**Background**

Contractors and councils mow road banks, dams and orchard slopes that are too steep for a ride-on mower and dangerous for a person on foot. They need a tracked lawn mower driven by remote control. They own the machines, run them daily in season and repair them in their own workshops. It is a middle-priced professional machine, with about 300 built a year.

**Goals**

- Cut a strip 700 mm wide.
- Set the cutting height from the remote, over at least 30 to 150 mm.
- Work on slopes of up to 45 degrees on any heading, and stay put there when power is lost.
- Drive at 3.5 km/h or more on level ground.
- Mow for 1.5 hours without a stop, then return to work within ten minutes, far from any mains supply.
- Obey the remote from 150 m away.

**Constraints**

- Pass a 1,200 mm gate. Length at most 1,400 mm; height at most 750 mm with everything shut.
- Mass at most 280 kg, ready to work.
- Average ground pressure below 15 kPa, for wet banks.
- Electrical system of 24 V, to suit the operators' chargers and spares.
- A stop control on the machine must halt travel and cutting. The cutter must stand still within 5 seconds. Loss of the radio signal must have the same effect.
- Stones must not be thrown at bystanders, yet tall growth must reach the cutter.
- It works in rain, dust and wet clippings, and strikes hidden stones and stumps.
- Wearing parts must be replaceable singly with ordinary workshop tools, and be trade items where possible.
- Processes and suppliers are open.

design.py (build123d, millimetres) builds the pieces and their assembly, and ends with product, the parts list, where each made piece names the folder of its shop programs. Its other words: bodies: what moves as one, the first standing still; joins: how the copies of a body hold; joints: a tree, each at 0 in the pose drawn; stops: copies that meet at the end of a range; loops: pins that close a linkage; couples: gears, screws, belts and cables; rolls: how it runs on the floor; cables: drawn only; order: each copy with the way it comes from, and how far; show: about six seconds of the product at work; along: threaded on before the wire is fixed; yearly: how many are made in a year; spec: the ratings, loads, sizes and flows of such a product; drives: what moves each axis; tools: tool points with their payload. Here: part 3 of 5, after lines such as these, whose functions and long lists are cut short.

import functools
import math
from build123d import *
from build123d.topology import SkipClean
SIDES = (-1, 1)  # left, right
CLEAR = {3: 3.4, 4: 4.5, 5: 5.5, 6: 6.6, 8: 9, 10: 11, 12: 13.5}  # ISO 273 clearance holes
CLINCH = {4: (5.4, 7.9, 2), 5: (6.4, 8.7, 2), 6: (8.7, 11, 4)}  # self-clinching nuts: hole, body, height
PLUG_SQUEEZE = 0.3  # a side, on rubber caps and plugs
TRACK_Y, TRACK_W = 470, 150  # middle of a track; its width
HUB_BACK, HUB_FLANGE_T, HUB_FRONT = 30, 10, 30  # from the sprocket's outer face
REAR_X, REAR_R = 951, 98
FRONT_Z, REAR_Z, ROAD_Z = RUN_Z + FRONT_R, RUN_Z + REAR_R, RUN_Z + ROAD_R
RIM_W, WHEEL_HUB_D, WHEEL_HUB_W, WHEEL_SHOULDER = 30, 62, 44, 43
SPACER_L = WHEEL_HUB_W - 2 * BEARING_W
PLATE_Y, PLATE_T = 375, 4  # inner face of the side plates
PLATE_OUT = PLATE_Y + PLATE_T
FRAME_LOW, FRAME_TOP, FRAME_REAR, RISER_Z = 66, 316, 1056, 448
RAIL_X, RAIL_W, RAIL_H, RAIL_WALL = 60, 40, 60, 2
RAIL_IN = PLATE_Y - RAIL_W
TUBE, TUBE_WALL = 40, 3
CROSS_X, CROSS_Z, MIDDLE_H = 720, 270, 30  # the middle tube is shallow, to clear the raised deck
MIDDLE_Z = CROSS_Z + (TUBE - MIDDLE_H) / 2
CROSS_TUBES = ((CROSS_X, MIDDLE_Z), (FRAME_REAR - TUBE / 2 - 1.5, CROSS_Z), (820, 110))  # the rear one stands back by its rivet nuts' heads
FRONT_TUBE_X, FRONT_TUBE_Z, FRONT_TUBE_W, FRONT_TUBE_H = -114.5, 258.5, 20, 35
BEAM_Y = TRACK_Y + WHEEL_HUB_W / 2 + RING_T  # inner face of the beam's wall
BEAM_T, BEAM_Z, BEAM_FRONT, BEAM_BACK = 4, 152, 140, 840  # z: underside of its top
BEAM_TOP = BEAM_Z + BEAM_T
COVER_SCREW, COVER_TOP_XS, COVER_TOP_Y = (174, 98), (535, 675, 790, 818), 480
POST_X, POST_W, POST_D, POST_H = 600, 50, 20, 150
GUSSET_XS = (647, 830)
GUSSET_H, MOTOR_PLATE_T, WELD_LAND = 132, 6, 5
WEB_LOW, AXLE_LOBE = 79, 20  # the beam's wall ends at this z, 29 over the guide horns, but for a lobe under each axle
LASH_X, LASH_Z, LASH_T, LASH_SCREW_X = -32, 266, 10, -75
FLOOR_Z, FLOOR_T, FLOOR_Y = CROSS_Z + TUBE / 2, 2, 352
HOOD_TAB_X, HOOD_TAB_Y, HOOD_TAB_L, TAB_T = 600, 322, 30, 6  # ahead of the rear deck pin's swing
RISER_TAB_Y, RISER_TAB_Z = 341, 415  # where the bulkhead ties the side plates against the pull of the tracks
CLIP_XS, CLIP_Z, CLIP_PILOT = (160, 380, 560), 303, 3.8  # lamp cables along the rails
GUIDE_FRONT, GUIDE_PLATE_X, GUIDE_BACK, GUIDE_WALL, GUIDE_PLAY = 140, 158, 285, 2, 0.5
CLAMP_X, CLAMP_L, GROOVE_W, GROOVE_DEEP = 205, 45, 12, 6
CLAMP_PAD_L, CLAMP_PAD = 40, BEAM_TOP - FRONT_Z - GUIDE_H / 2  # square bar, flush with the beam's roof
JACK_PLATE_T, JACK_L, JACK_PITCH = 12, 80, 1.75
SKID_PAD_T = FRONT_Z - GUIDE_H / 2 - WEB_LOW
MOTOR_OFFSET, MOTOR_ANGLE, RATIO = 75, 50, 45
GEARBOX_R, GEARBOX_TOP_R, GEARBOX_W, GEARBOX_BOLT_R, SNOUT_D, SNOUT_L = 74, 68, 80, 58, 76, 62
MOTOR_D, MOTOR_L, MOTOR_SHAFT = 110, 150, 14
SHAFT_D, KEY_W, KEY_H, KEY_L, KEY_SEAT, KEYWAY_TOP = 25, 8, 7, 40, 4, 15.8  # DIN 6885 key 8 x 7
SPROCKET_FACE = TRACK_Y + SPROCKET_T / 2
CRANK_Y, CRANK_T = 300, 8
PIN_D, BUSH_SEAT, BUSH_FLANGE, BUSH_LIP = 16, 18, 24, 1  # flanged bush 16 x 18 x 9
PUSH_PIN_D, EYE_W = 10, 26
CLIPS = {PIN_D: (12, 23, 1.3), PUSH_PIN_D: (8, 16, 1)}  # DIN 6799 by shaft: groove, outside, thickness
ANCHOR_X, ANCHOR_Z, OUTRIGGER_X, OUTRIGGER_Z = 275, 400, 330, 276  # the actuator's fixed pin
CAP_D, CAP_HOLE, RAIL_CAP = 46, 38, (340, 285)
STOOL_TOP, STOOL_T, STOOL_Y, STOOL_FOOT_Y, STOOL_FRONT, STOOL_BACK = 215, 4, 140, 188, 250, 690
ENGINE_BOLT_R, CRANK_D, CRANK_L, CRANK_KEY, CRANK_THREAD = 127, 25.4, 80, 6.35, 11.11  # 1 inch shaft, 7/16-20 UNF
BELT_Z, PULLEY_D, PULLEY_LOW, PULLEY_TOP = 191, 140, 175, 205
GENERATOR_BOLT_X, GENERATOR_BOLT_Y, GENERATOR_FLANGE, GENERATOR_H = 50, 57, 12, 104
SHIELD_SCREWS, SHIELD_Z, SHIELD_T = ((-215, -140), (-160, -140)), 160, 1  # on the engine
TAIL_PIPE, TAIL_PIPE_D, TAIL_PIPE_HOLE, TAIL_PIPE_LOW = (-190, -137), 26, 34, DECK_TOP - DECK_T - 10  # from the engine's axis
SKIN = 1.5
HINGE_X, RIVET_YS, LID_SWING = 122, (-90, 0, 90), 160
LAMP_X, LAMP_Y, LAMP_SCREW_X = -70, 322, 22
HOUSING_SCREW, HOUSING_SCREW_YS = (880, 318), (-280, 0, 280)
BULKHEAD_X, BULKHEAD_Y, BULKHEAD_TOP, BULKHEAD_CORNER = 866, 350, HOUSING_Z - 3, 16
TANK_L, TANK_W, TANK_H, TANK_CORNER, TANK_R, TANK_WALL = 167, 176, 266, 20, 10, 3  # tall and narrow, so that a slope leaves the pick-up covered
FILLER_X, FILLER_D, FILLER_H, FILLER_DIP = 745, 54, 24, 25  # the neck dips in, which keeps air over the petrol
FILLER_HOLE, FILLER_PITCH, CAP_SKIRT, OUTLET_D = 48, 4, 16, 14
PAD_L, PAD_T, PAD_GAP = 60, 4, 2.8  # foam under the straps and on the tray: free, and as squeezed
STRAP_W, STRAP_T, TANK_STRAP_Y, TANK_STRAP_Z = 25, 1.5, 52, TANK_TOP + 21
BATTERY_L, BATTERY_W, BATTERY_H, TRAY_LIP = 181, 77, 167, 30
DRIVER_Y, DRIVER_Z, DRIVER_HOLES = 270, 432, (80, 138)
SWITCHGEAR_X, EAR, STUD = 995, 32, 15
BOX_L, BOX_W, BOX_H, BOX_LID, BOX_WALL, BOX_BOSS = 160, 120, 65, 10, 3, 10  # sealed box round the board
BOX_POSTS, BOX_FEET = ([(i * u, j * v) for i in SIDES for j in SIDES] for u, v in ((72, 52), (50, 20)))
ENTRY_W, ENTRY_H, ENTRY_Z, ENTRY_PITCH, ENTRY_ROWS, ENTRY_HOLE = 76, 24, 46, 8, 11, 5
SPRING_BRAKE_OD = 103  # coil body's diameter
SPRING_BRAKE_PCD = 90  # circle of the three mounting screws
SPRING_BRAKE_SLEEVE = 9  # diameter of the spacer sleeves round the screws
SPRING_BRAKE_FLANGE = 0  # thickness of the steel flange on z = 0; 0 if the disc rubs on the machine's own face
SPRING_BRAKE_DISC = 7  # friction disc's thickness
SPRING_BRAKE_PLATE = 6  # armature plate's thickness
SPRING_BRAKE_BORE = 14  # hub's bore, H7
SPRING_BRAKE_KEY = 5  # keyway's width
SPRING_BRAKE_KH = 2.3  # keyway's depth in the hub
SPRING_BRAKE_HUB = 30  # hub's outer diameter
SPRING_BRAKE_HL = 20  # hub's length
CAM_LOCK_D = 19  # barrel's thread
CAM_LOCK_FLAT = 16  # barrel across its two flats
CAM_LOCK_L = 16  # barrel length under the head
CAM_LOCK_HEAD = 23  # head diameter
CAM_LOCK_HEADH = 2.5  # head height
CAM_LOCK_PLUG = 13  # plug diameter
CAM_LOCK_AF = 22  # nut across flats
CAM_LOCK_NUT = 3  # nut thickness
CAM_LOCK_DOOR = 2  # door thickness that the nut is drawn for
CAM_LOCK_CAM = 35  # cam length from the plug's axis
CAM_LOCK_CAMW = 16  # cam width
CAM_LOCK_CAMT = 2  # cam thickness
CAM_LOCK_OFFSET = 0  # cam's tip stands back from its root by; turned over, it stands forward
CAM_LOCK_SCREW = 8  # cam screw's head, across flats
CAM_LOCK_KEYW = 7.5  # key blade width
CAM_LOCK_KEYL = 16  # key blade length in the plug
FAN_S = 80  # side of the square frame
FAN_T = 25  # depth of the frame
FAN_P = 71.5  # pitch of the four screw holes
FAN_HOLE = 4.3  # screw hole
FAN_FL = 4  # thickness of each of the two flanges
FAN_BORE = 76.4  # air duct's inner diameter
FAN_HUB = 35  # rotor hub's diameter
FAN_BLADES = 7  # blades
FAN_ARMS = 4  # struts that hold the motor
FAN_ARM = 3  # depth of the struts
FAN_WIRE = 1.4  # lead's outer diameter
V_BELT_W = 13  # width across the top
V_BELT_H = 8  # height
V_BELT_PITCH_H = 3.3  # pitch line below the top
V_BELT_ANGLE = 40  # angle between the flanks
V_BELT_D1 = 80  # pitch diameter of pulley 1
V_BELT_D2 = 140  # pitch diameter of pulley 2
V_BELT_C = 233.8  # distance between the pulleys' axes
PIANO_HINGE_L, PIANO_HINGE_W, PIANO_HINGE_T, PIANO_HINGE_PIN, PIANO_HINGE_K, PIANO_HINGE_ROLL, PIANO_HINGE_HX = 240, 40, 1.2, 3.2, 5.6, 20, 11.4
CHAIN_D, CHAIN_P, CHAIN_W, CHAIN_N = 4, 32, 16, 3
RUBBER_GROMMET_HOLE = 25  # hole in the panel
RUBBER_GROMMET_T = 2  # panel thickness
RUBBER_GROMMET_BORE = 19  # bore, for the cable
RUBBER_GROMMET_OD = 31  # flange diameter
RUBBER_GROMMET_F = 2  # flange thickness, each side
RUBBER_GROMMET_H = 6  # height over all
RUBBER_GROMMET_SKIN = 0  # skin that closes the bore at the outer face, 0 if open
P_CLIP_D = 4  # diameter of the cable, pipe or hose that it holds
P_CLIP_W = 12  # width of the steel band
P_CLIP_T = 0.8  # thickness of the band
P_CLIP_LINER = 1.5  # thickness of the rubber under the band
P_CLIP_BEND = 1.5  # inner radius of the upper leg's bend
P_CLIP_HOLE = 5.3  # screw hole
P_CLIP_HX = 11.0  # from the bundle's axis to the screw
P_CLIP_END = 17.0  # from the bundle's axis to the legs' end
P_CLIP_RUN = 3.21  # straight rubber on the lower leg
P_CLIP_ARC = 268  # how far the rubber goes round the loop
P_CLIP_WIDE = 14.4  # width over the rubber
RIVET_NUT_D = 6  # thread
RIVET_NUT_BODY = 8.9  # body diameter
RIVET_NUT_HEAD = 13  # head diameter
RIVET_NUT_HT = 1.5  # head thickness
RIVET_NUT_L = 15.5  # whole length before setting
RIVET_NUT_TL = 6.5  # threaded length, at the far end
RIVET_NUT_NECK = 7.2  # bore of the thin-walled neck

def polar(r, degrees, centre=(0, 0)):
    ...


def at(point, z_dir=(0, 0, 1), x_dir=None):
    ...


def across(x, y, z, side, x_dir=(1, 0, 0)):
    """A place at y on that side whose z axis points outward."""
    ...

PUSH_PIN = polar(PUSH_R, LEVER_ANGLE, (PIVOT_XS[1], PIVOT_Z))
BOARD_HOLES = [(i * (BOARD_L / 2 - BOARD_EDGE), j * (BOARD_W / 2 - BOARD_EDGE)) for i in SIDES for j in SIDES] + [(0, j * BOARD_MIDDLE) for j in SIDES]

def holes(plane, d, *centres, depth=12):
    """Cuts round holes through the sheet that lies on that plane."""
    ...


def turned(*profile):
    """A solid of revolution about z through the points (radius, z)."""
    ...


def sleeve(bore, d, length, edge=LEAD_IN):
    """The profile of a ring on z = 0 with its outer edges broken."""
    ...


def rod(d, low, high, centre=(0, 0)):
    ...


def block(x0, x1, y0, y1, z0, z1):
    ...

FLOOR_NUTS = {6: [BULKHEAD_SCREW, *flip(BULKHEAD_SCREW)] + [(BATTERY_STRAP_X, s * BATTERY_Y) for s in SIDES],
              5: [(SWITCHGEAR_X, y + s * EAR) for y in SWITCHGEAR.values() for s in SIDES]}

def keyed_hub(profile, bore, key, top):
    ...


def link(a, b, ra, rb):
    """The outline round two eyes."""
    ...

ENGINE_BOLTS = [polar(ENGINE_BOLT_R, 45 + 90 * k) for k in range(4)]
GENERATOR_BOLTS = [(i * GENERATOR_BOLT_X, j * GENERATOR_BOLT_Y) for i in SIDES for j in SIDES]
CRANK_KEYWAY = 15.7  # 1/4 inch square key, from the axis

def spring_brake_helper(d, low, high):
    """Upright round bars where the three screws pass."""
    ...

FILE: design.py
def make_spring_brake_plate():
    low = SPRING_BRAKE_FLANGE + SPRING_BRAKE_DISC
    with BuildPart() as plate:
        with Locations((0, 0, low + SPRING_BRAKE_PLATE / 2)):
            Cylinder(SPRING_BRAKE_OD / 2 - 0.5, SPRING_BRAKE_PLATE)
            Cylinder(SPRING_BRAKE_HUB / 2 + 0.5, SPRING_BRAKE_PLATE, mode=Mode.SUBTRACT)
        add(spring_brake_helper(SPRING_BRAKE_SLEEVE + 0.4, low, low + SPRING_BRAKE_PLATE), mode=Mode.SUBTRACT)  # it slides on the sleeves
    return plate.part


def make_spring_brake_rotor():
    with BuildPart() as rotor:
        with Locations((0, 0, SPRING_BRAKE_FLANGE + SPRING_BRAKE_DISC / 2)):
            Cylinder((SPRING_BRAKE_PCD - SPRING_BRAKE_SLEEVE) / 2 - 1, SPRING_BRAKE_DISC)
        with Locations((0, 0, SPRING_BRAKE_FLANGE + SPRING_BRAKE_HL / 2)):
            Cylinder(SPRING_BRAKE_HUB / 2, SPRING_BRAKE_HL)
            Cylinder(SPRING_BRAKE_BORE / 2, SPRING_BRAKE_HL, mode=Mode.SUBTRACT)
            Box(SPRING_BRAKE_KEY, SPRING_BRAKE_BORE / 2 + SPRING_BRAKE_KH, SPRING_BRAKE_HL, align=(Align.CENTER, Align.MIN, Align.CENTER), mode=Mode.SUBTRACT)
    return rotor.part


def make_cam_lock_barrel():
    with BuildPart() as barrel:
        Cylinder(CAM_LOCK_D / 2, CAM_LOCK_L, align=(Align.CENTER, Align.CENTER, Align.MAX))
        Box(CAM_LOCK_D, CAM_LOCK_FLAT, 2 * CAM_LOCK_L, mode=Mode.INTERSECT)
        Cylinder(CAM_LOCK_HEAD / 2, CAM_LOCK_HEADH, align=(Align.CENTER, Align.CENTER, Align.MIN))
        chamfer(barrel.edges().group_by(Axis.Z)[-1], 0.4 * CAM_LOCK_HEADH)
        Cylinder(CAM_LOCK_PLUG / 2 + 0.05, 3 * CAM_LOCK_L, mode=Mode.SUBTRACT)
    return barrel.part


def make_cam_lock_plug():
    with BuildPart() as plug:
        with Locations((0, 0, CAM_LOCK_HEADH)):
            Cylinder(CAM_LOCK_PLUG / 2, CAM_LOCK_HEADH + CAM_LOCK_L + 0.2, align=(Align.CENTER, Align.CENTER, Align.MAX))
            Box(2.3, CAM_LOCK_KEYW + 0.3, 2 * CAM_LOCK_KEYL + 1, mode=Mode.SUBTRACT)  # keyway
    return plug.part


def make_cam_lock_cam():
    root = -CAM_LOCK_L - 0.2  # the cam's near side
    with BuildPart() as cam:
        with BuildSketch(Plane.XY.offset(root - CAM_LOCK_CAMT)):
            Circle(CAM_LOCK_CAMW / 2)
            Rectangle(CAM_LOCK_CAMW / 2 + 4, CAM_LOCK_CAMW, align=(Align.MIN, Align.CENTER))
        extrude(amount=CAM_LOCK_CAMT)
        with Locations((CAM_LOCK_CAMW / 2 + 2, 0, root)):  # the step of an offset cam
            Box(CAM_LOCK_CAMT, CAM_LOCK_CAMW, CAM_LOCK_OFFSET + CAM_LOCK_CAMT, align=(Align.MIN, Align.CENTER, Align.MAX))
        with Locations((CAM_LOCK_CAMW / 2 + 2, 0, root - CAM_LOCK_OFFSET)):
            Box(CAM_LOCK_CAM - CAM_LOCK_CAMW / 2 - 2, CAM_LOCK_CAMW, CAM_LOCK_CAMT, align=(Align.MIN, Align.CENTER, Align.MAX))
        fillet(cam.edges().filter_by(Axis.Z).group_by(Axis.X)[-1], 3)
        with BuildSketch(Plane.XY.offset(root - 5.5)):
            RegularPolygon(CAM_LOCK_SCREW / 2, 6, major_radius=False)
        extrude(amount=5.5 - CAM_LOCK_CAMT)  # the cam's screw
    return cam.part


def make_cam_lock_nut():
    with BuildPart() as nut:
        with BuildSketch(Plane.XY.offset(-CAM_LOCK_DOOR - CAM_LOCK_NUT)):
            RegularPolygon(CAM_LOCK_AF / 2, 6, major_radius=False)
            Circle(CAM_LOCK_D / 2 + 0.05, mode=Mode.SUBTRACT)
        extrude(amount=CAM_LOCK_NUT)
    return nut.part


def make_fan_frame():
    with BuildPart() as frame:
        with BuildSketch(Plane.XY, Plane.XY.offset(FAN_T - FAN_FL)):
            RectangleRounded(FAN_S, FAN_S, (FAN_S - FAN_P) * 0.42)
        extrude(amount=FAN_FL)
        with Locations((0, 0, FAN_T / 2)):
            Cylinder(FAN_S / 2 - 0.2, FAN_T)
            Cylinder(FAN_BORE / 2, FAN_T, mode=Mode.SUBTRACT)
        with Locations((0, 0, FAN_ARM / 2)):
            Cylinder(FAN_HUB / 2, FAN_ARM)  # motor's base, with the circuit board inside
        reach = (FAN_BORE + 1 - FAN_HUB) / 2 + 1
        for k in range(FAN_ARMS):
            with Locations(Location((0, 0, 0), (0, 0, 360 / FAN_ARMS * k - 90)) * Location((FAN_HUB / 2 - 1 + reach / 2, 0, FAN_ARM / 2))):
                Box(reach, 2 * FAN_WIRE + 1.4, FAN_ARM)
        with Locations(*[(x, y, FAN_T / 2) for x in (-FAN_P / 2, FAN_P / 2) for y in (-FAN_P / 2, FAN_P / 2)]):
            Cylinder(FAN_HOLE / 2 + 1.7, FAN_T)  # closed corners carry the screws
            Cylinder(FAN_HOLE / 2, FAN_T, mode=Mode.SUBTRACT)
        with Locations((0, -FAN_HUB / 2 + 1 - FAN_S / 2, FAN_WIRE / 2)):
            Box(2 * FAN_WIRE + 0.1, FAN_S, FAN_WIRE + 0.1, mode=Mode.SUBTRACT)  # the leads' channel, out through the flange
    return frame.part


def make_fan_rotor():
    low, high = FAN_ARM + 0.4, FAN_T - 0.5
    tall, tip = high - low - 0.8, FAN_BORE / 2 - 0.012 * FAN_S - 0.1
    with BuildPart() as blade:
        for r, lean in ((FAN_HUB / 2 - 0.6, 48), (tip + 2, 28)):
            c, s = math.cos(math.radians(lean)), math.sin(math.radians(lean))
            half = tall / s / 2 * 0.94
            with BuildSketch(Plane((r, 0, (low + high) / 2), (0, c, s), (1, 0, 0))):
                with BuildLine():
                    ThreePointArc((-half, 0), (0, half * 0.14 + 0.5 + FAN_S / 150), (half, 0))
                    ThreePointArc((half, 0), (0, half * 0.14), (-half, 0))
                make_face()
        loft()
        with Locations((0, 0, (low + high) / 2)):
            Cylinder(tip, high - low, mode=Mode.INTERSECT)
    with BuildPart() as rotor:
        with Locations((0, 0, (low + high) / 2)):
            Cylinder(FAN_HUB / 2, high - low)
        fillet(rotor.edges().group_by(Axis.Z)[-1], FAN_HUB * 0.04)
        for k in range(FAN_BLADES):
            add(blade.part.rotate(Axis.Z, 360 / FAN_BLADES * k))
    return rotor.part

def make_v_belt_belt():
    a = math.asin((V_BELT_D1 - V_BELT_D2) / 2 / V_BELT_C)  # slope of the runs
    r1, r2 = V_BELT_D1 / 2, V_BELT_D2 / 2
    top1, top2 = (r1 * math.sin(a), r1 * math.cos(a)), (V_BELT_C + r2 * math.sin(a), r2 * math.cos(a))
    low = V_BELT_W / 2 - V_BELT_H * math.tan(math.radians(V_BELT_ANGLE / 2))  # half the width at the bottom
    up, down = V_BELT_PITCH_H, V_BELT_PITCH_H - V_BELT_H
    with BuildPart() as belt:
        with BuildLine() as pitch_line:
            Line(top1, top2)
            ThreePointArc(top2, (V_BELT_C + r2, 0), (top2[0], -top2[1]))
            Line((top2[0], -top2[1]), (top1[0], -top1[1]))
            ThreePointArc((top1[0], -top1[1]), (-r1, 0), top1)
        with BuildSketch(Plane(origin=(*top1, 0), x_dir=(math.sin(a), math.cos(a), 0), z_dir=(math.cos(a), -math.sin(a), 0))):
            with BuildLine():  # the section, its top outwards
                Polyline((up, -V_BELT_W / 2), (up, V_BELT_W / 2), (down, low), (down, -low), close=True)
            make_face()
        sweep(path=pitch_line.wire())
    return belt.part


def make_rubber_grommet_grommet():
    with BuildPart() as grommet:
        with Locations((0, 0, RUBBER_GROMMET_F / 2), (0, 0, -RUBBER_GROMMET_T - RUBBER_GROMMET_F / 2)):
            Cylinder(RUBBER_GROMMET_OD / 2, RUBBER_GROMMET_F)
        fillet(grommet.edges(), 0.4 * RUBBER_GROMMET_F)
        with Locations((0, 0, -RUBBER_GROMMET_T / 2)):
            Cylinder(RUBBER_GROMMET_HOLE / 2, RUBBER_GROMMET_T)  # the groove that the panel sits in
        with Locations((0, 0, RUBBER_GROMMET_F - RUBBER_GROMMET_SKIN)):
            Cylinder(RUBBER_GROMMET_BORE / 2, RUBBER_GROMMET_H - RUBBER_GROMMET_SKIN, align=(Align.CENTER, Align.CENTER, Align.MAX), mode=Mode.SUBTRACT)
        rims = grommet.edges().filter_by(GeomType.CIRCLE).filter_by(lambda e: abs(e.radius - RUBBER_GROMMET_BORE / 2) < 0.01).sort_by(Axis.Z)
        fillet(rims[:1] if RUBBER_GROMMET_SKIN else rims, 0.2 * RUBBER_GROMMET_F)
    return grommet.part


def make_p_clip_band():
    r, b = P_CLIP_D / 2 + P_CLIP_LINER + P_CLIP_T / 2, P_CLIP_BEND + P_CLIP_T / 2  # to the middle of the band: the loop, the upper leg's bend
    zl, zu = r + P_CLIP_T / 2, 1.5 * P_CLIP_T + 0.2
    fall = math.asin((zl - zu - b) / (r + b))
    xb = (r + b) * math.cos(fall)
    deg = math.degrees(fall)
    with BuildPart() as band:
        with BuildLine(Plane.XZ) as path:
            Line((P_CLIP_END, P_CLIP_T / 2), (0, P_CLIP_T / 2))
            CenterArc((0, zl), r, -90, -270 - deg)
            CenterArc((xb, zu + b), b, 180 - deg, 90 + deg)
            Line((xb, zu), (P_CLIP_END, zu))
        with BuildSketch(Plane(origin=(P_CLIP_END, 0, P_CLIP_T / 2), x_dir=(0, 1, 0), z_dir=(-1, 0, 0))):
            Rectangle(P_CLIP_W, P_CLIP_T)
        sweep(path=path.line)
        with Locations((P_CLIP_HX, 0)):
            Cylinder(P_CLIP_HOLE / 2, 10, mode=Mode.SUBTRACT)
        fillet(band.edges().filter_by(Axis.Z).group_by(Axis.X)[-1], 0.4 * P_CLIP_W)  # the legs' rounded ends
    return band.part


def make_p_clip_liner():
    r = P_CLIP_D / 2 + P_CLIP_LINER  # the band's inside
    zl = r + P_CLIP_T
    with BuildPart() as liner:
        with BuildSketch(Plane.YZ) as channel:  # a channel that grips the band's edges
            with Locations((0, (P_CLIP_T + P_CLIP_LINER - 0.8) / 2)):
                Rectangle(P_CLIP_WIDE, P_CLIP_T + P_CLIP_LINER + 0.8)
            with Locations((0, P_CLIP_T / 2)):
                Rectangle(P_CLIP_W + 0.1, P_CLIP_T + 0.1, mode=Mode.SUBTRACT)
            with Locations((0, -0.5)):
                Rectangle(P_CLIP_W - 4, 1.2, mode=Mode.SUBTRACT)
        extrude(amount=P_CLIP_RUN)
        revolve(channel.sketch, axis=Axis((0, 0, zl), (0, 1, 0)), revolution_arc=P_CLIP_ARC)
        split(bisect_by=Plane.XY)  # the screw presses the lips flat on the face below
    return liner.part


def make_rivet_nut_nut():
    with BuildPart() as nut:
        Cylinder(RIVET_NUT_HEAD / 2, RIVET_NUT_HT, align=(Align.CENTER, Align.CENTER, Align.MIN))
        Cylinder(RIVET_NUT_BODY / 2, RIVET_NUT_L - RIVET_NUT_HT, align=(Align.CENTER, Align.CENTER, Align.MAX))
        chamfer(nut.faces().sort_by(Axis.Z)[0].edges(), 0.4)
        with Locations((0, 0, (RIVET_NUT_HT - RIVET_NUT_L) / 2 - 0.3)):
            with PolarLocations(RIVET_NUT_BODY / 2, 24):  # straight knurl
                Box(0.3, 0.06 * RIVET_NUT_BODY, RIVET_NUT_L - RIVET_NUT_HT - 0.6, mode=Mode.SUBTRACT)
        Cylinder(RIVET_NUT_D / 2, 3 * RIVET_NUT_L, mode=Mode.SUBTRACT)
        with Locations((0, 0, RIVET_NUT_HT - RIVET_NUT_L + RIVET_NUT_TL)):  # the neck that folds
            Cylinder(RIVET_NUT_NECK / 2, RIVET_NUT_L, align=(Align.CENTER, Align.CENTER, Align.MIN), mode=Mode.SUBTRACT)
    return nut.part


def hinge_leaf(side, first):
    with BuildPart() as leaf:
        with Locations((side * PIANO_HINGE_W / 4, 0, PIANO_HINGE_T / 2)):
            Box(PIANO_HINGE_W / 2, PIANO_HINGE_L, PIANO_HINGE_T)
        with Locations(Location((0, 0, PIANO_HINGE_K / 2), (90, 0, 0))):
            Cylinder(PIANO_HINGE_K / 2, PIANO_HINGE_L)
        with Locations(*[(side * 0.15, -PIANO_HINGE_L / 2 + (k + 0.5) * PIANO_HINGE_ROLL, PIANO_HINGE_K / 2) for k in range(first, PIANO_HINGE_L // PIANO_HINGE_ROLL, 2)]):
            Box(PIANO_HINGE_K + 0.3, PIANO_HINGE_ROLL + 0.2, PIANO_HINGE_K + 0.1, mode=Mode.SUBTRACT)
        holes(Plane.XY, 4.1, *[(side * PIANO_HINGE_HX, y) for y in RIVET_YS])
        with Locations(Location((0, 0, PIANO_HINGE_K / 2), (90, 0, 0))):
            Cylinder(PIANO_HINGE_PIN / 2 + 0.03 * (side > 0), PIANO_HINGE_L, mode=Mode.SUBTRACT if side > 0 else Mode.ADD)  # the pin is pinched in the fixed leaf
    return leaf.part


def make_chain():
    r = (CHAIN_W - CHAIN_D) / 2  # of the wire's middle, round the link's ends
    side = (CHAIN_P + CHAIN_D) / 2 - r
    with BuildPart() as ring:
        with BuildLine(Plane.XZ):
            Line((-r, 0), (-r, side))
            ThreePointArc((-r, side), (0, side + r), (r, side))
            Line((r, side), (r, -side))
            ThreePointArc((r, -side), (0, -side - r), (-r, -side))
            Line((-r, -side), (-r, 0))
        with BuildSketch():
            with Locations((-r, 0)):
                Circle(CHAIN_D / 2)
        sweep()
    return Part([Location((0, 0, -CHAIN_P / 2 - k * (CHAIN_P - 0.02)), (0, 0, 90 * (k % 2))) * ring.part.solid() for k in range(CHAIN_N)])


GEAR_LOW, GEAR_HIGH, GEAR_R, OUTPUT_D, OUTPUT_BEARINGS = -56, -28, 64, 30, (-20, 36)
OUTPUT_SHOULDER, OUTPUT_END = SPROCKET_FACE - HUB_BACK - PLATE_Y, SPROCKET_FACE + HUB_FRONT - PLATE_Y - 2
KEY_AT, MOTOR_END = OUTPUT_SHOULDER + 28, -GEARBOX_W - MOTOR_L
GEARBOX_HOLES = [polar(GEARBOX_BOLT_R, 45 + 90 * k) for k in range(4)]
BRAKE_HOLES = [polar(SPRING_BRAKE_PCD / 2, a, (MOTOR_OFFSET, 0)) for a in (90, 210, 330)]
BRAKE_KEY_AT = MOTOR_END - SPRING_BRAKE_FLANGE - SPRING_BRAKE_HL / 2


def make_gearbox():
    """z = 0 is its mounting face, +z the output, +x the way to the motor."""
    with BuildPart() as case:
        extrude(link((0, 0), (MOTOR_OFFSET, 0), GEARBOX_R, GEARBOX_TOP_R), GEARBOX_W, dir=(0, 0, -1))
        fillet(case.edges().group_by(Axis.Z)[0] + case.edges().group_by(Axis.Z)[-1], 4)
        add(turned((0, 0), (SNOUT_D / 2, 0), (SNOUT_D / 2, SNOUT_L - 1), (SNOUT_D / 2 - 1, SNOUT_L), (0, SNOUT_L)))
        add([rod(2 * GEAR_R + 4, GEAR_LOW - 6, GEAR_HIGH + 4), rod(62, GEAR_HIGH, SNOUT_L), rod(90, -GEARBOX_W, GEAR_HIGH + 4, (MOTOR_OFFSET, 0)), *[rod(10, -20, 0, c) for c in GEARBOX_HOLES]], mode=Mode.SUBTRACT)
    return case.part


def make_gearbox_shaft():
    with BuildPart() as shaft:
        add([rod(2 * GEAR_R, GEAR_LOW, GEAR_HIGH), rod(OUTPUT_D, GEAR_HIGH, OUTPUT_SHOULDER), turned((0, OUTPUT_SHOULDER), (SHAFT_D / 2 - 0.005, OUTPUT_SHOULDER), (SHAFT_D / 2 - 0.005, OUTPUT_END - 1), (SHAFT_D / 2 - 1, OUTPUT_END), (0, OUTPUT_END))])
        add([at((SHAFT_D / 2 - KEY_SEAT, 0, KEY_AT), (1, 0, 0), (0, 0, 1)) * parallel_key(KEY_W, KEY_H, KEY_L), rod(10, OUTPUT_END - 24, OUTPUT_END)], mode=Mode.SUBTRACT)
    return shaft.part


def make_gearbox_bearing():
    """6206."""
    return turned(*sleeve(OUTPUT_D + 0.04, 62, 16))


def make_gearbox_seal():
    """Radial shaft seal 30 x 62 x 7; its lip and its rim press."""
    return turned((15.5, 0), (17, 0), (17, 5), (29, 5), (29, 0), (31.4, 0), (31.4, 7), (15.5, 7), (15.5, 3), (14.7, 1.5))


def make_motor_stator():
    """In the gearbox's coordinates."""
    c, face = (MOTOR_OFFSET, 0), -GEARBOX_W
    with BuildPart() as motor:
        with BuildSketch(Plane.XY.offset(face)):
            with Locations(c):
                Circle(MOTOR_D / 2 + 4)
        extrude(amount=-12)
        with BuildSketch(Plane.XY.offset(face - 12)):
            with Locations(c):
                Circle(MOTOR_D / 2)
                with PolarLocations(MOTOR_D / 2, 18):
                    Rectangle(10, 8, mode=Mode.SUBTRACT)
        extrude(amount=24 - MOTOR_L)
        add([rod(MOTOR_D, MOTOR_END, MOTOR_END + 12, c), block(c[0] + 45, c[0] + 64, -18, 18, face - 50, face - 12)])
        add([rod(61, MOTOR_END + 22, face - 22, c), rod(MOTOR_SHAFT + 0.1, MOTOR_END, face, c), *[rod(5, MOTOR_END, MOTOR_END + 11, p) for p in BRAKE_HOLES]], mode=Mode.SUBTRACT)
    return motor.part


def make_motor_rotor():
    """With its pinion; the origin is on its own axis."""
    with BuildPart() as rotor:
        add([rod(MOTOR_SHAFT - 0.01, MOTOR_END - 28, GEAR_LOW), rod(60, MOTOR_END + 22.2, -GEARBOX_W - 22.2), rod(2 * (MOTOR_OFFSET - GEAR_R) - 1, GEAR_LOW, GEAR_HIGH)])
        add(at((0, -4, BRAKE_KEY_AT), (0, -1, 0), (0, 0, 1)) * parallel_key(5, 5, 16), mode=Mode.SUBTRACT)
    return rotor.part


ACTUATOR_SHUT, ACTUATOR_STROKE, ACTUATOR_ROD, ACTUATOR_NOSE = 205, 100, 22, 156
ACTUATOR_OPEN = math.dist((ANCHOR_X, ANCHOR_Z), PUSH_PIN)


def make_actuator():
    """The origin is on the fixed pin, which lies along y; the rod points to +z, the motor lies at -x."""
    with BuildPart() as body:
        with BuildSketch(Plane.XY.offset(22)):
            with Locations((-19, 0)):
                SlotCenterToCenter(38, 42)
        extrude(amount=30)
        fillet(body.edges().group_by(Axis.Z)[0] + body.edges().group_by(Axis.Z)[-1], 2.5)
        add([rod(33, 52, ACTUATOR_NOSE), rod(36, ACTUATOR_NOSE - 14, ACTUATOR_NOSE), rod(36, 52, 118, (-38, 0)), block(-11, 11, -EYE_W / 2, EYE_W / 2, 0, 23)])
        with Locations(Rot(90, 0, 0)):
            Cylinder(11, EYE_W)
            Cylinder(PUSH_PIN_D / 2, EYE_W, mode=Mode.SUBTRACT)
        add([block(-12, 12, -CRANK_T / 2 - 0.3, CRANK_T / 2 + 0.3, -12, 22), rod(ACTUATOR_ROD + 0.3, 30, ACTUATOR_NOSE)], mode=Mode.SUBTRACT)
    return body.part


def make_actuator_rod():
    """The origin is on its pin; its forked eye takes the lever."""
    with BuildPart() as ram:
        add([rod(ACTUATOR_ROD, 32 - ACTUATOR_SHUT, -40), block(-10, 10, -EYE_W / 2, EYE_W / 2, -45, 0)])
        with Locations(Rot(90, 0, 0)):
            Cylinder(10, EYE_W)
            Cylinder(PUSH_PIN_D / 2, EYE_W, mode=Mode.SUBTRACT)
        add(block(-12, 12, -CRANK_T / 2 - 0.3, CRANK_T / 2 + 0.3, -37, 12), mode=Mode.SUBTRACT)
    return ram.part


def make_engine():
    """Crankcase, finned cylinder and head; the origin is where the shaft meets the mounting face."""
    with BuildPart() as engine:
        with BuildSketch():
            Circle(112)
            with Locations(*ENGINE_BOLTS):
                Circle(18)
        extrude(amount=28)
        with BuildSketch(Plane.XY.offset(28)):
            RectangleRounded(226, 216, 75)
        extrude(amount=137)
        add([rod(80, -5, 0), block(-232, -100, -44, 44, 48, 142), *[block(x - 4, x, -68, 68, 32, 158) for x in range(-124, -230, -13)]])
        with BuildSketch(Plane.YZ.offset(-232)):
            with Locations((0, 95)):
                RectangleRounded(110, 100, 18)
        extrude(amount=-34, taper=8)
        add([rod(28, 20, 165, (70, -122)), rod(36, 150, 165, (70, -122)), block(50, 85, -122, -90, 20, 50), block(-205, -175, -92, 92, 80, 110)])  # oil filler, ports
        add([rod(180, 40, 150), rod(35.1, -5, 165), *[rod(10, 0, 22, c) for c in ENGINE_BOLTS]], mode=Mode.SUBTRACT)
    return engine.part


def make_engine_shroud():
    """Fan housing with its screen."""
    with BuildPart() as shroud:
        extrude(Pos(0, 0, 165) * link((-165, 0), (0, 0), 72, 148), 62, dir=(0, 0, 1))
        fillet(shroud.edges().group_by(Axis.Z)[-1], 22)
        add(turned((0, 227), (104, 227), (96, 252), (0, 256)))
        add(turned((0, 165), (118, 165), (118, 222), (92, 222), (90, 248), (0, 251)), mode=Mode.SUBTRACT)
        with BuildSketch(Plane.XY.offset(245)):
            with PolarLocations(60, 24):
                SlotOverall(50, 6)
        extrude(amount=15, mode=Mode.SUBTRACT)
    return shroud.part


def make_engine_silencer():
    """Its tail pipe goes down through the deck, so that the blades' draught carries the exhaust out under the machine."""
    end = TAIL_PIPE_LOW - STOOL_TOP
    with BuildPart() as silencer:
        add(block(-240, -135, -182, -92, 42, SHIELD_Z - 12))
        fillet(silencer.edges(), 14)
        add([*[rod(14, SHIELD_Z - 14, SHIELD_Z, c) for c in SHIELD_SCREWS], rod(TAIL_PIPE_D, end, 50, TAIL_PIPE)])
        add([*[rod(6, SHIELD_Z - 12, SHIELD_Z, c) for c in SHIELD_SCREWS], rod(TAIL_PIPE_D - 3, end, 60, TAIL_PIPE)], mode=Mode.SUBTRACT)
    return silencer.part


def make_engine_air_filter():
    with BuildPart() as box:
        add(block(-245, -125, 92, 180, 55, 160))
        fillet(box.edges(), 16)
    return box.part


STARTER_AT, STARTER_STUDS = (60, 139), (76, 126)


def make_engine_starter():
    with BuildPart() as starter:
        add([turned(*[(0, 50), *[(r, z + 50) for r, z in sleeve(0, 62, 115, 4)[1:]]]), *[block(-6, 6, 28, 40, z - 6, z + 6) for z in STARTER_STUDS]])
    return starter.part


CRANK_KEY_AT, CRANK_KEY_L = -45, 63


def make_crankshaft():
    """With its webs and flywheel."""
    with BuildPart() as shaft:
        add([turned((0, -CRANK_L), (CRANK_D / 2 - 1, -CRANK_L), (CRANK_D / 2 - 0.005, 1 - CRANK_L), (CRANK_D / 2 - 0.005, PULLEY_TOP - STOOL_TOP), (17.5, PULLEY_TOP - STOOL_TOP), (17.5, 172), (105, 172), (105, 205), (0, 205)), rod(130, 40.2, 65), rod(130, 125, 149.8)])
        add([at((CRANK_D / 2 - 3.5, 0, CRANK_KEY_AT), (1, 0, 0), (0, 0, 1)) * parallel_key(CRANK_KEY, CRANK_KEY, CRANK_KEY_L), rod(CRANK_THREAD, -CRANK_L, 32 - CRANK_L)], mode=Mode.SUBTRACT)
    return shaft.part


def pulley_rim(pitch_d):
    """An A-section groove about z = 0."""
    top, flank = pitch_d / 2 + V_BELT_PITCH_H, 12 * math.tan(math.radians(V_BELT_ANGLE / 2))
    return [(top - 14, -9), (top, -9), (top, -V_BELT_W / 2), (top - 12, flank - V_BELT_W / 2), (top - 12, V_BELT_W / 2 - flank), (top, V_BELT_W / 2), (top, 9), (top - 14, 9)]


def make_engine_pulley():
    low, high = PULLEY_LOW - BELT_Z, PULLEY_TOP - BELT_Z
    return keyed_hub([(24, low), (24, -4), (PULLEY_D / 2 - 12, -4), *pulley_rim(PULLEY_D), (PULLEY_D / 2 - 12, 4), (24, 4), (24, high)], CRANK_D, CRANK_KEY, CRANK_KEYWAY)


REGULATOR_Y, REGULATOR_Z, GENERATOR_KEY_AT = -80, 60, GENERATOR_H + SPRING_BRAKE_HL / 2
GENERATOR_BRAKE_HOLES = [polar(SPRING_BRAKE_PCD / 2, a) for a in (180, 300, 60)]


def make_generator():
    """Its flange lies on z = 0; the regulator is on its left, the brake's face on its top."""
    with BuildPart() as case:
        with BuildSketch():
            RectangleRounded(124, 138, 12)
        extrude(amount=GENERATOR_FLANGE)
        with BuildSketch(Plane.XY.offset(GENERATOR_FLANGE)):
            Circle(58)
            with PolarLocations(58, 16):
                Rectangle(8, 9, mode=Mode.SUBTRACT)
        extrude(amount=80)
        add([rod(116, 92, GENERATOR_H), block(-28, 28, REGULATOR_Y, -45, REGULATOR_Z - 28, REGULATOR_Z + 28)])
        add([rod(71, 20, 88), rod(17.1, 0, GENERATOR_H), *[rod(CLEAR[8], 0, GENERATOR_FLANGE, c) for c in GENERATOR_BOLTS], *[rod(5, GENERATOR_H - 11, GENERATOR_H, c) for c in GENERATOR_BRAKE_HOLES]], mode=Mode.SUBTRACT)
    return case.part


def make_generator_rotor():
    """With its pulley, and a keyed tail for the cutter's brake."""
    rim, tail = [(r, z + BELT_Z - STOOL_TOP) for r, z in pulley_rim(V_BELT_D1)], SPRING_BRAKE_BORE / 2 - 0.005
    with BuildPart() as rotor:
        add(turned((0, rim[0][1] - 6), (12, rim[0][1] - 6), (12, rim[0][1]), *rim, (8.5, rim[-1][1]), (8.5, 20.2), (35, 20.2), (35, 87.8), (8.5, 87.8), (8.5, GENERATOR_H), (tail, GENERATOR_H), (tail, GENERATOR_H + 28), (0, GENERATOR_H + 28)))
        add(at((-4, 0, GENERATOR_KEY_AT), (-1, 0, 0), (0, 0, 1)) * parallel_key(5, 5, 16), mode=Mode.SUBTRACT)
    return rotor.part


BATTERY_POST = (18, 72)


def make_battery():
    with BuildPart() as battery:
        Box(BATTERY_W, BATTERY_L, BATTERY_H, align=(Align.CENTER, Align.CENTER, Align.MIN))
        fillet(battery.edges().filter_by(Axis.Z), 4)
        chamfer(battery.edges().group_by(Axis.Z)[0] + battery.edges().group_by(Axis.Z)[-1], 2)
        add([rod(14, BATTERY_H, BATTERY_H + 8, (BATTERY_POST[0], s * BATTERY_POST[1])) for s in SIDES])
    return battery.part


def make_driver():
    """Its base lies on z = 0; the terminals are on its cover."""
    with BuildPart() as driver:
        add([block(-52, 52, -76, 76, 0, 4), block(-50, 50, -58, 58, 4, 40), *[rod(10, 40, 46, (x, 36)) for x in range(-36, 37, 18)], block(-22, 22, -46, -32, 40, 46)])
        holes(Plane.XY, CLEAR[5], *[(i * DRIVER_HOLES[0] / 2, j * DRIVER_HOLES[1] / 2) for i in SIDES for j in SIDES], depth=5)
    return driver.part


def switchgear(body, high, posts=True):
    """A case on a foot with two ears, and two terminal studs."""
    with BuildPart() as unit:
        with BuildSketch():
            SlotCenterToCenter(2 * EAR, 18, rotation=90)
        extrude(amount=3)
        add([body, *[rod(8, high, high + 12, (0, s * STUD)) for s in SIDES if posts]])
        holes(Plane.XY, CLEAR[5], (0, EAR), (0, -EAR), depth=4)
    return unit.part


def make_contactor():
    return switchgear(rod(48, 0, 62), 62)


def make_breaker():
    return switchgear(block(-24, 24, -24, 24, 0, 36), 36)


def make_solenoid():
    return switchgear(rod(40, 0, 48), 48)


def make_fuse():
    return switchgear(block(-12, 12, -24, 24, 0, 24), 24)


def make_receiver():
    return switchgear(block(-20, 20, -24, 24, 0, 18), 18, False)


PUMP_SPIGOT, PUMP_PORT = 42, 22


def make_fuel_pump():
    """Its spigots lie along x."""
    with BuildPart() as pump:
        add([switchgear(block(-24, 24, -20, 20, 0, 45), 45, False), at((0, 0, PUMP_PORT), (1, 0, 0)) * rod(8, -PUMP_SPIGOT, PUMP_SPIGOT)])
        add(at((0, 0, PUMP_PORT), (1, 0, 0)) * rod(5, -PUMP_SPIGOT, PUMP_SPIGOT), mode=Mode.SUBTRACT)
    return pump.part


def box_shell(low, high, floor):
    """Walls and corner posts of the board's box or its lid, closed at z = floor; x runs along the board."""
    with BuildPart() as shell:
        with BuildSketch(Plane.XY.offset(low)):
            RectangleRounded(BOX_L, BOX_W, 6)
        extrude(amount=high - low)
        with BuildSketch(Plane.XY.offset(low + math.copysign(BOX_WALL, (low + high) / 2 - floor))):
            Rectangle(BOX_L - 2 * BOX_WALL, BOX_W - 2 * BOX_WALL)
            with Locations(*BOX_POSTS):
                Rectangle(12, 12, mode=Mode.SUBTRACT)
        extrude(amount=high - low, mode=Mode.SUBTRACT)
    return shell.part


def make_board_box():
    """Blind brass inserts take its screws from below, the board's and the lid's."""
    seat = BOX_WALL + BOX_BOSS
    with BuildPart() as box:
        add([box_shell(0, BOX_H, 0), *[rod(7, BOX_WALL, seat, c) for c in BOARD_HOLES], *[rod(9, BOX_WALL, seat - 4, c) for c in BOX_FEET]])
        add([block(BOX_L / 2 - BOX_WALL, BOX_L / 2, -ENTRY_W / 2, ENTRY_W / 2, ENTRY_Z - ENTRY_H / 2, ENTRY_Z + ENTRY_H / 2),
             *[rod(3, seat - 7, seat, c) for c in BOARD_HOLES], *[rod(4, 0, 7.5, c) for c in BOX_FEET], *[rod(4, BOX_H - 12, BOX_H, c) for c in BOX_POSTS]], mode=Mode.SUBTRACT)
    return box.part


def make_board_box_lid():
    """Its foamed-in gasket is not drawn."""
    with BuildPart() as lid:
        add(box_shell(BOX_H, BOX_H + BOX_LID, BOX_H + BOX_LID))
        holes(Plane.XY.offset(BOX_H), CLEAR[4], *BOX_POSTS)
    return lid.part


ENTRIES = {name: ((4 - k // 2) * ENTRY_PITCH, ENTRY_Z + (0.5 - k % 2) * ENTRY_ROWS) for k, name in enumerate((
    "right lamp", "right brake", "left actuator", "right actuator", "left brake", "left lamp", "ignition", "stop", "pump", "cutter brake",
    "supply", "return", "contactor", "solenoid", "fan", "left driver", "receiver", "right driver"))}  # across the box, and up


def make_cable_entry():
    """Rubber plate in the box's end; each lead pierces a membrane of its own, which grips and seals it."""
    with BuildPart() as entry:
        for face, lip, t in ((BOX_L / 2, 4, 3), (BOX_L / 2 - BOX_WALL, 1.5, -1.5)):
            with BuildSketch(Plane.YZ.offset(face)), Locations((0, ENTRY_Z)):
                RectangleRounded(ENTRY_W + 2 * lip, ENTRY_H + 2 * lip, lip)
            extrude(amount=t)
        add(block(BOX_L / 2 - BOX_WALL, BOX_L / 2, -ENTRY_W / 2, ENTRY_W / 2, ENTRY_Z - ENTRY_H / 2, ENTRY_Z + ENTRY_H / 2))
        holes(Plane.YZ.offset(BOX_L / 2), ENTRY_HOLE, *ENTRIES.values())
    return entry.part


def make_aerial():
    """Whip on a right-angled socket; the wall's outer face is z = 0, the whip points to +x."""
    with BuildPart() as aerial:
        add([rod(6.35, -10, 0), rod(11, 0, 18), at((0, 0, 12), (1, 0, 0)) * rod(9, 0, 110)])
    return aerial.part


def make_stop_body():
    return turned((0, -48), (11, -48), (11, 0), (15, 0), (15, 3), (13, 4), (6.1, 4), (6.1, -12), (0, -12))


def make_stop_head():
    return turned((0, -6), (6, -6), (6, 8), (16, 8), (16, 13, 2), (9, 15), (0, 15))


def make_key_switch():
    """Its barrel and key are not drawn."""
    return turned((0, -45), (11, -45), (11, 0), (14.5, 0), (14.5, 10), (12, 12), (0, 12))


def make_charging_socket():
    """With its cap on."""
    return turned((0, -32), (11, -32), (11, 0), (15, 0), (15, 3), (13, 3), (13, 16, 2), (0, 16))


def panel_nut(d, across_corners, high):
    with BuildPart() as nut:
        with BuildSketch():
            RegularPolygon(across_corners / 2, 6)
            Circle(d / 2, mode=Mode.SUBTRACT)
        extrude(amount=high)
    return nut.part


def make_lamp_base():
    with BuildPart() as base:
        with BuildSketch():
            RectangleRounded(104, 66, 14)
        extrude(amount=4)
        with BuildSketch(Plane.XY.offset(4)):
            RectangleRounded(92, 54, 10)
        extrude(amount=10, taper=18)
        add([rod(4, 0, 10, (s * LAMP_SCREW_X, 0)) for s in SIDES], mode=Mode.SUBTRACT)
    return base.part


def make_lamp_lens():
    with BuildPart() as lens:
        with BuildSketch(Plane.XY.offset(14)):
            RectangleRounded(72, 32, 9)
        extrude(amount=7, taper=25)
        fillet(lens.edges().group_by(Axis.Z)[-1], 3)
    return lens.part


def make_pivot_cap():
    return turned((CAP_HOLE / 2 - 2, 0), (CAP_HOLE / 2 - 2, -3.5), (CAP_HOLE / 2 - 0.3, -3.5), (CAP_HOLE / 2 + PLUG_SQUEEZE, -2.5), (CAP_HOLE / 2 + PLUG_SQUEEZE, 0), (CAP_D / 2, 0), (CAP_D / 2, 5, 2), (CAP_D / 2 - 4, 5), (CAP_D / 2 - 5, 4), (CAP_D / 2 - 6, 6), (0, 7), (0, 3), (CAP_HOLE / 2 - 2, 3))


GASKET_T, GASKET_SQUEEZE, ELBOW_Z, ELBOW_TOP, ELBOW_L = 3, 0.6, 11, 22, 33


def make_filler_neck():
    """z = 0 is its top."""
    r, spigot = FILLER_D / 2, FILLER_HOLE / 2 - 0.1
    return turned((r - 6, 0), (r - 6, -FILLER_H - FILLER_DIP), (spigot, -FILLER_H - FILLER_DIP), (spigot, -FILLER_H), (r + 4, -FILLER_H), (r + 4, 3 - FILLER_H), (r, 3 - FILLER_H), (r, -1), (r - 1, 0))


def make_fuel_cap():
    """z = 0 is the neck's top."""
    seat, r = GASKET_T - GASKET_SQUEEZE, FILLER_D / 2
    return turned((0, seat), (r, seat), (r, -CAP_SKIRT), (r + 4, -CAP_SKIRT), (r + 4, seat + 4, 3), (0, seat + 5))


def make_fuel_cap_gasket():
    return turned(*[(r, z - GASKET_SQUEEZE) for r, z in ((19, 0), (FILLER_D / 2 - 1, 0), (FILLER_D / 2 - 1, GASKET_T), (19, GASKET_T))])


def make_tank_bush():
    """Its wall of 3.3 is squeezed 0.5 between tank and tap."""
    r = OUTLET_D / 2 + PLUG_SQUEEZE
    return turned((4, -7), (r - 0.5, -7), (r + 0.5, -4.4), (r, -4), (r, -0.3), (10, -0.3), (10, 3), (4, 3))


def tank_elbow(dip, head):
    """It is pushed into a tank bush and reaches so far down; its spigot points to +x."""
    spigot = at((0, 0, ELBOW_Z), (1, 0, 0))
    with BuildPart() as elbow:
        add([turned((0, -dip), (3.6, -dip), (3.6, -11), (4.6, -7.4), (4.2, -7), (4.2, 3), (head / 2, 3), (head / 2, ELBOW_TOP), (0, ELBOW_TOP)), spigot * rod(8, 0, ELBOW_L)])
        add([rod(5, -dip, ELBOW_Z + 3), spigot * rod(4.6, 0, ELBOW_L)], mode=Mode.SUBTRACT)
    return elbow.part


def make_fuel_tap():
    """Its pick-up ends 4 over the middle of the tank's floor."""
    with BuildPart() as tap:
        add(tank_elbow(TANK_H - TANK_WALL - 4, 16))
        add(rod(6.1, ELBOW_Z + 3, ELBOW_TOP), mode=Mode.SUBTRACT)
    return tap.part


def make_fuel_tap_lever():
    """Open while it points along the hose, +x."""
    with BuildPart() as lever:
        add([rod(6, ELBOW_Z + 3.1, ELBOW_TOP + 0.1), rod(12, ELBOW_TOP + 0.1, ELBOW_TOP + 5), block(0, 22, -2, 2, ELBOW_TOP + 0.1, ELBOW_TOP + 8)])
    return lever.part


def make_vent_valve():
    """The float in its head, which shuts when petrol reaches it, is not drawn."""
    return tank_elbow(14, 20)


def make_foam_pad():
    with BuildPart() as pad:
        Box(PAD_L, STRAP_W, PAD_T, align=(Align.CENTER, Align.CENTER, Align.MAX))
    return pad.part


# ---------------------------------------------------------------- standard parts

CAP_HEADS = {3: (5.5, 2.5), 4: (7, 3), 5: (8.5, 4), 6: (10, 5), 8: (13, 6), 10: (16, 8)}  # ISO 4762: head, key
BUTTON_HEADS = {4: (7.6, 2.2, 2.5), 6: (10.5, 3.3, 4), 10: (17.5, 5.5, 6)}  # ISO 7380: head, height, key
HEXAGONS = {4: (7, 2.8, 3.2), 8: (13, 5.3, 6.8), 10: (16, 6.4, 8.4), CRANK_THREAD: (15.9, 7, 0), 12: (18, 7.5, 10.8)}  # across flats, head, nut


def socket_screw(d, length, head, high, key):
    with BuildPart() as screw:
        add(turned((0, -length), (d * 0.4, -length), (d / 2, d * 0.1 - length), (d / 2, 0), *head, (0, high)))
        with BuildSketch(Plane.XY.offset(high)):
            RegularPolygon(key / 2, 6, major_radius=False)
        extrude(amount=-0.55 * high, mode=Mode.SUBTRACT)
    return screw.part


def cap_screw(d, length):
    head, key = CAP_HEADS[d]
    return socket_screw(d, length, [(head / 2, 0), (head / 2, 0.9 * d), (0.45 * head, d)], d, key)


def button_screw(d, length):
    head, high, key = BUTTON_HEADS[d]
    return socket_screw(d, length, [(head / 2, 0), (head / 2, 0.15 * high), (0.4 * head, 0.65 * high), (0.23 * head, high)], high, key)


def make_tapping_screw():
    return turned((0, -9.5), (0.5, -9.5), (2.4, -5.7), (2.4, 0), (4.55, 0), (4.55, 2.3), (3.05, 4), (0, 4))


def hex_bolt(d, length):
    flats, high, _ = HEXAGONS[d]
    with BuildPart() as bolt:
        with BuildSketch():
            RegularPolygon(flats / 2, 6, major_radius=False)
        extrude(amount=high)
        add(turned((0, -length), (d * 0.4, -length), (d / 2, d * 0.1 - length), (d / 2, 0), (0, 0)))
    return bolt.part


def hex_nut(d, insert=0, thin=False):
    flats, high = HEXAGONS[d][0], d / 2 if thin else HEXAGONS[d][2]
    with BuildPart() as nut:
        add(panel_nut(d, flats / math.cos(math.pi / 6), high))
        if insert:
            add(turned((d / 2, high), (0.47 * flats, high), (0.4 * flats, high + insert), (d / 2, high + insert)))
    return nut.part


def clinch_nut(d):
    hole, body, high = CLINCH[d]
    return turned((d / 2, -0.9), (hole / 2, -0.9), (hole / 2, 0), (body / 2, 0), (body / 2, high), (d / 2, high))


def e_clip(shaft):
    groove, outside, t = CLIPS[shaft]
    with BuildPart() as clip:
        with BuildSketch():
            Circle(outside / 2)
            Circle(groove / 2, mode=Mode.SUBTRACT)
            Rectangle(outside, 0.84 * groove, align=(Align.MIN, Align.CENTER), mode=Mode.SUBTRACT)
        extrude(amount=t)
    return clip.part


def parallel_key(w, h, length):
    with BuildPart() as key:
        with BuildSketch():
            SlotOverall(length, w)
        extrude(amount=h)
    return key.part


def ring(bore, d, high):
    return turned((bore / 2, 0), (d / 2, 0), (d / 2, high), (bore / 2, high))


def make_bush():
    return turned((PIN_D / 2, -CRANK_T), (BUSH_SEAT / 2 - 0.3, -CRANK_T), (BUSH_SEAT / 2, 0.8 - CRANK_T), (BUSH_SEAT / 2, 0), (BUSH_FLANGE / 2, 0), (BUSH_FLANGE / 2, BUSH_LIP), (PIN_D / 2, BUSH_LIP))


def make_rivet():
    grip = SKIN + PIANO_HINGE_T
    return turned((0, -grip - 2.4), (2.4, -grip - 1.7), (3.5, -grip), (2, -grip), (2, 0), (3.5, 0), (2.4, 1.7), (0, 2.4))


# ---------------------------------------------------------------- where each copy stands

places = {}
HOME = Location()
UP, DOWN, REAR, AHEAD = (0, 0, 1), (0, 0, -1), (1, 0, 0), (-1, 0, 0)


def put(piece, *spots):
    """Places copies of a piece and gives their names."""
    known = places.setdefault(piece, [])
    known.extend(spots)
    return [f"{piece}-{k + 1}" for k in range(len(known) - len(spots), len(known))]


def copies(piece, shape):
    return [place * shape for place in places[piece]]


def step(what, way=None, travel=0, **more):
    return {"put": what, **({"from": list(way), "travel": travel} if way else {}), **more}


def group(name, steps, way=None, travel=0, **more):
    return [{"group": name, "steps": steps}, step(["@" + name], way, travel, **more)]


def join(kind, *sets):
    """Joins each copy of the first list to its fellow in each further list, or to its only copy."""
    joins.extend([copy, other[k % len(other)], kind] for other in sets[1:] for k, copy in enumerate(sets[0]))


def hinge(name, on_body, moves, point, axis=(0, 1, 0), **more):
    joints.append({"name": name, "type": "hinge", "on": on_body, "moves": moves, "at": list(point), "axis": list(axis), **more})


bodies, joins, joints, stops, loops, couples, drives, order = {"frame": []}, [], [], [], [], [], [], []
NAMES = {-1: "left", 1: "right"}
flat_at = lambda side, y, t, x=0, z=0: Pos(x, side * (y + t / 2) + t / 2, z)  # a plate that was extruded from Plane.XZ, its inner face at y

# Frame
plates = put("Side plate", *[flat_at(s, PLATE_Y, PLATE_T) for s in SIDES])
rails = put("Side rail", *[at((0, s * (PLATE_Y - RAIL_W / 2), FRAME_TOP - RAIL_H / 2), REAR, (0, 1, 0)) for s in SIDES])
middle_tube, rear_tube, low_tube = (put(name, at((x, 0, z), (0, 1, 0))) for name, (x, z) in zip(("Middle tube", "Rear tube", "Low tube"), CROSS_TUBES))
front_tube = put("Front tube", at((FRONT_TUBE_X, 0, FRONT_TUBE_Z), (0, 1, 0), UP))
floor = put("Floor", Pos(0, 0, FLOOR_Z))
beams = put("Left beam", HOME) + put("Right beam", HOME)
flanks = []

for s, plate, rail, beam in zip(SIDES, plates, rails, beams):
    out, inward = (0, s, 0), (0, -s, 0)
    web = lambda x, t: at((x + t * (s < 0), s * TRACK_Y, FRONT_Z), (s, 0, 0), out)
    guide = put("Guide", at(((GUIDE_FRONT + GUIDE_BACK) / 2, s * TRACK_Y, FRONT_Z), REAR, (0, 1, 0)))
    guide_plate, jack_plate = put("Guide plate", web(GUIDE_PLATE_X, PLATE_T)), put("Jack plate", web(GUIDE_BACK, JACK_PLATE_T))
    pad = put("Clamp pad", Pos(CLAMP_X, s * TRACK_Y, BEAM_TOP - CLAMP_PAD / 2))
    skid_pad = put("Skid pad", Pos(0, s * TRACK_Y, WEB_LOW + SKID_PAD_T / 2))
    motor_plate, boss = put("Motor plate", flat_at(s, PLATE_OUT, MOTOR_PLATE_T)), put("Axle boss", across(REAR_X, BEAM_Y + BEAM_T, REAR_Z, s))
    post = put("Post", Pos(POST_X, s * (PLATE_OUT + POST_D / 2), BEAM_TOP + POST_H / 2))
    gussets = put("Gusset", *[at((x - s * PLATE_T / 2, s * PLATE_OUT, BEAM_TOP), (s, 0, 0), out) for x in GUSSET_XS])
    lash = put("Lashing plate", flat_at(s, PLATE_OUT, LASH_T))
    tab = put("Hood tab", Pos(HOOD_TAB_X, s * HOOD_TAB_Y, FRAME_TOP))
    outrigger = put("Outrigger", at((OUTRIGGER_X, s * (RAIL_IN + CRANK_Y + CRANK_T / 2) / 2, OUTRIGGER_Z), (0, 1, 0)))
    anchor = put("Anchor", Pos(0, s * CRANK_Y, 0))
    join("weld", [rail, beam, *post, *gussets, *motor_plate, *lash, *middle_tube, *rear_tube, *low_tube, *front_tube], [plate])
    join("weld", guide_plate + jack_plate + post + gussets + motor_plate + boss + pad, [beam])
    join("weld", gussets, motor_plate)
    join("weld", guide_plate + jack_plate + pad + skid_pad, guide)
    join("weld", tab + outrigger + middle_tube, [rail])
    join("weld", anchor, outrigger)
    beam_nuts = put("Clinch nut M6", *[at((x, s * COVER_TOP_Y, BEAM_Z), DOWN) for x in COVER_TOP_XS], at((COVER_SCREW[0], s * BEAM_Y, COVER_SCREW[1]), inward))
    lash_nut = put("Clinch nut M6", at((LASH_SCREW_X, s * PLATE_Y, LASH_Z), inward))
    join("press", beam_nuts, [beam])
    join("press", lash_nut, [plate])
    flanks.append([step([plate]), step(lash_nut, inward, 10), step([rail], inward, 50), step(tab + outrigger, inward, 50), step(anchor, inward, 20), step(lash, out, 20),
                   *group(f"{NAMES[s]} beam", [step([beam]), step(beam_nuts[:-1], DOWN, 10), step(beam_nuts[-1:], inward, 10), step(boss, out, 10),
                          *group(f"{NAMES[s]} guide", [step(guide), step(guide_plate, AHEAD, 30), step(jack_plate, REAR, 20), step(pad, UP, 20), step(skid_pad, DOWN, 20)], DOWN, 100)], out, 30),
                   step(motor_plate, out, 20), step(post + gussets, out, 80)])
tray = put("Battery tray", HOME)
join("weld", middle_tube + rear_tube + tray, floor)
floor_nuts = [name for d, spots in FLOOR_NUTS.items() for name in put(f"Clinch nut M{d}", *[at((x, y, FLOOR_Z), DOWN) for x, y in spots])]
join("press", floor_nuts, floor)
riser_tabs = put("Riser tab", *[at((BULKHEAD_X - TAB_T, s * RISER_TAB_Y, RISER_TAB_Z), REAR, (0, s, 0)) for s in SIDES])
join("weld", riser_tabs, plates)
strap_nuts = put("Rivet nut", *[at((CROSS_X - TUBE / 2, s * TANK_STRAP_Y, MIDDLE_Z), AHEAD) for s in SIDES])
housing_nuts = put("Rivet nut", *[at((CROSS_TUBES[1][0] + TUBE / 2, y, CROSS_Z), REAR) for y in HOUSING_SCREW_YS])
join("crimp", strap_nuts, middle_tube)
join("crimp", housing_nuts, rear_tube)
# Screws without a lock nut go in with medium threadlocker, the cutter bolt with the strong grade; it is not listed as a join
order += [*flanks[0], step(middle_tube + rear_tube + low_tube + front_tube, (0, 1, 0), 800), *group("right flank", flanks[1], (0, 1, 0), 150),
          *group("floor", [step(floor), step(floor_nuts, DOWN, 10)], UP, 200), step(tray, UP, 50), step(riser_tabs, AHEAD, 20), step(strap_nuts, AHEAD, 20), step(housing_nuts, REAR, 20)]
for s in SIDES:
    spots = [at((x, s * RAIL_IN, CLIP_Z), (0, -s, 0), DOWN) for x in CLIP_XS]
    order += [*[step(put("P-clip band", spot) + put("P-clip liner", spot), (0, -s, 0), 10) for spot in spots], step(put("Tapping screw", *[spot * Pos(P_CLIP_HX, 0, 2 * P_CLIP_T + 0.2) for spot in spots]), (0, -s, 0), 12),
              step(put("Button screw M6x20", across(LASH_SCREW_X, PLATE_OUT + LASH_T, LASH_Z, s)), (0, s, 0), 30)]


def running_wheel(name, piece, place, on_body):
    """A wheel on two bearings and a spacer: its copy, what stands still in it, and the steps that build it."""
    rim, ends = put(piece, place), [place * Pos(0, 0, z) for z in (SPACER_L / 2, -WHEEL_HUB_W / 2)]
    outer, inner, spacer = put("Bearing outer ring", *ends), put("Bearing inner ring", *ends), put("Bearing spacer", place * Pos(0, 0, -SPACER_L / 2))
    axis = Plane(place).z_dir
    bodies[name] = rim + outer
    join("press", outer, rim)
    hinge(name, on_body, name, place.position)
    return rim, inner + spacer, [step(rim), step([outer[1], inner[1]], -axis, 40), step(spacer, axis, 50), step([outer[0], inner[0]], axis, 40)]


# Wheels, drives and tracks
tracks, sprockets, late = [], [], []
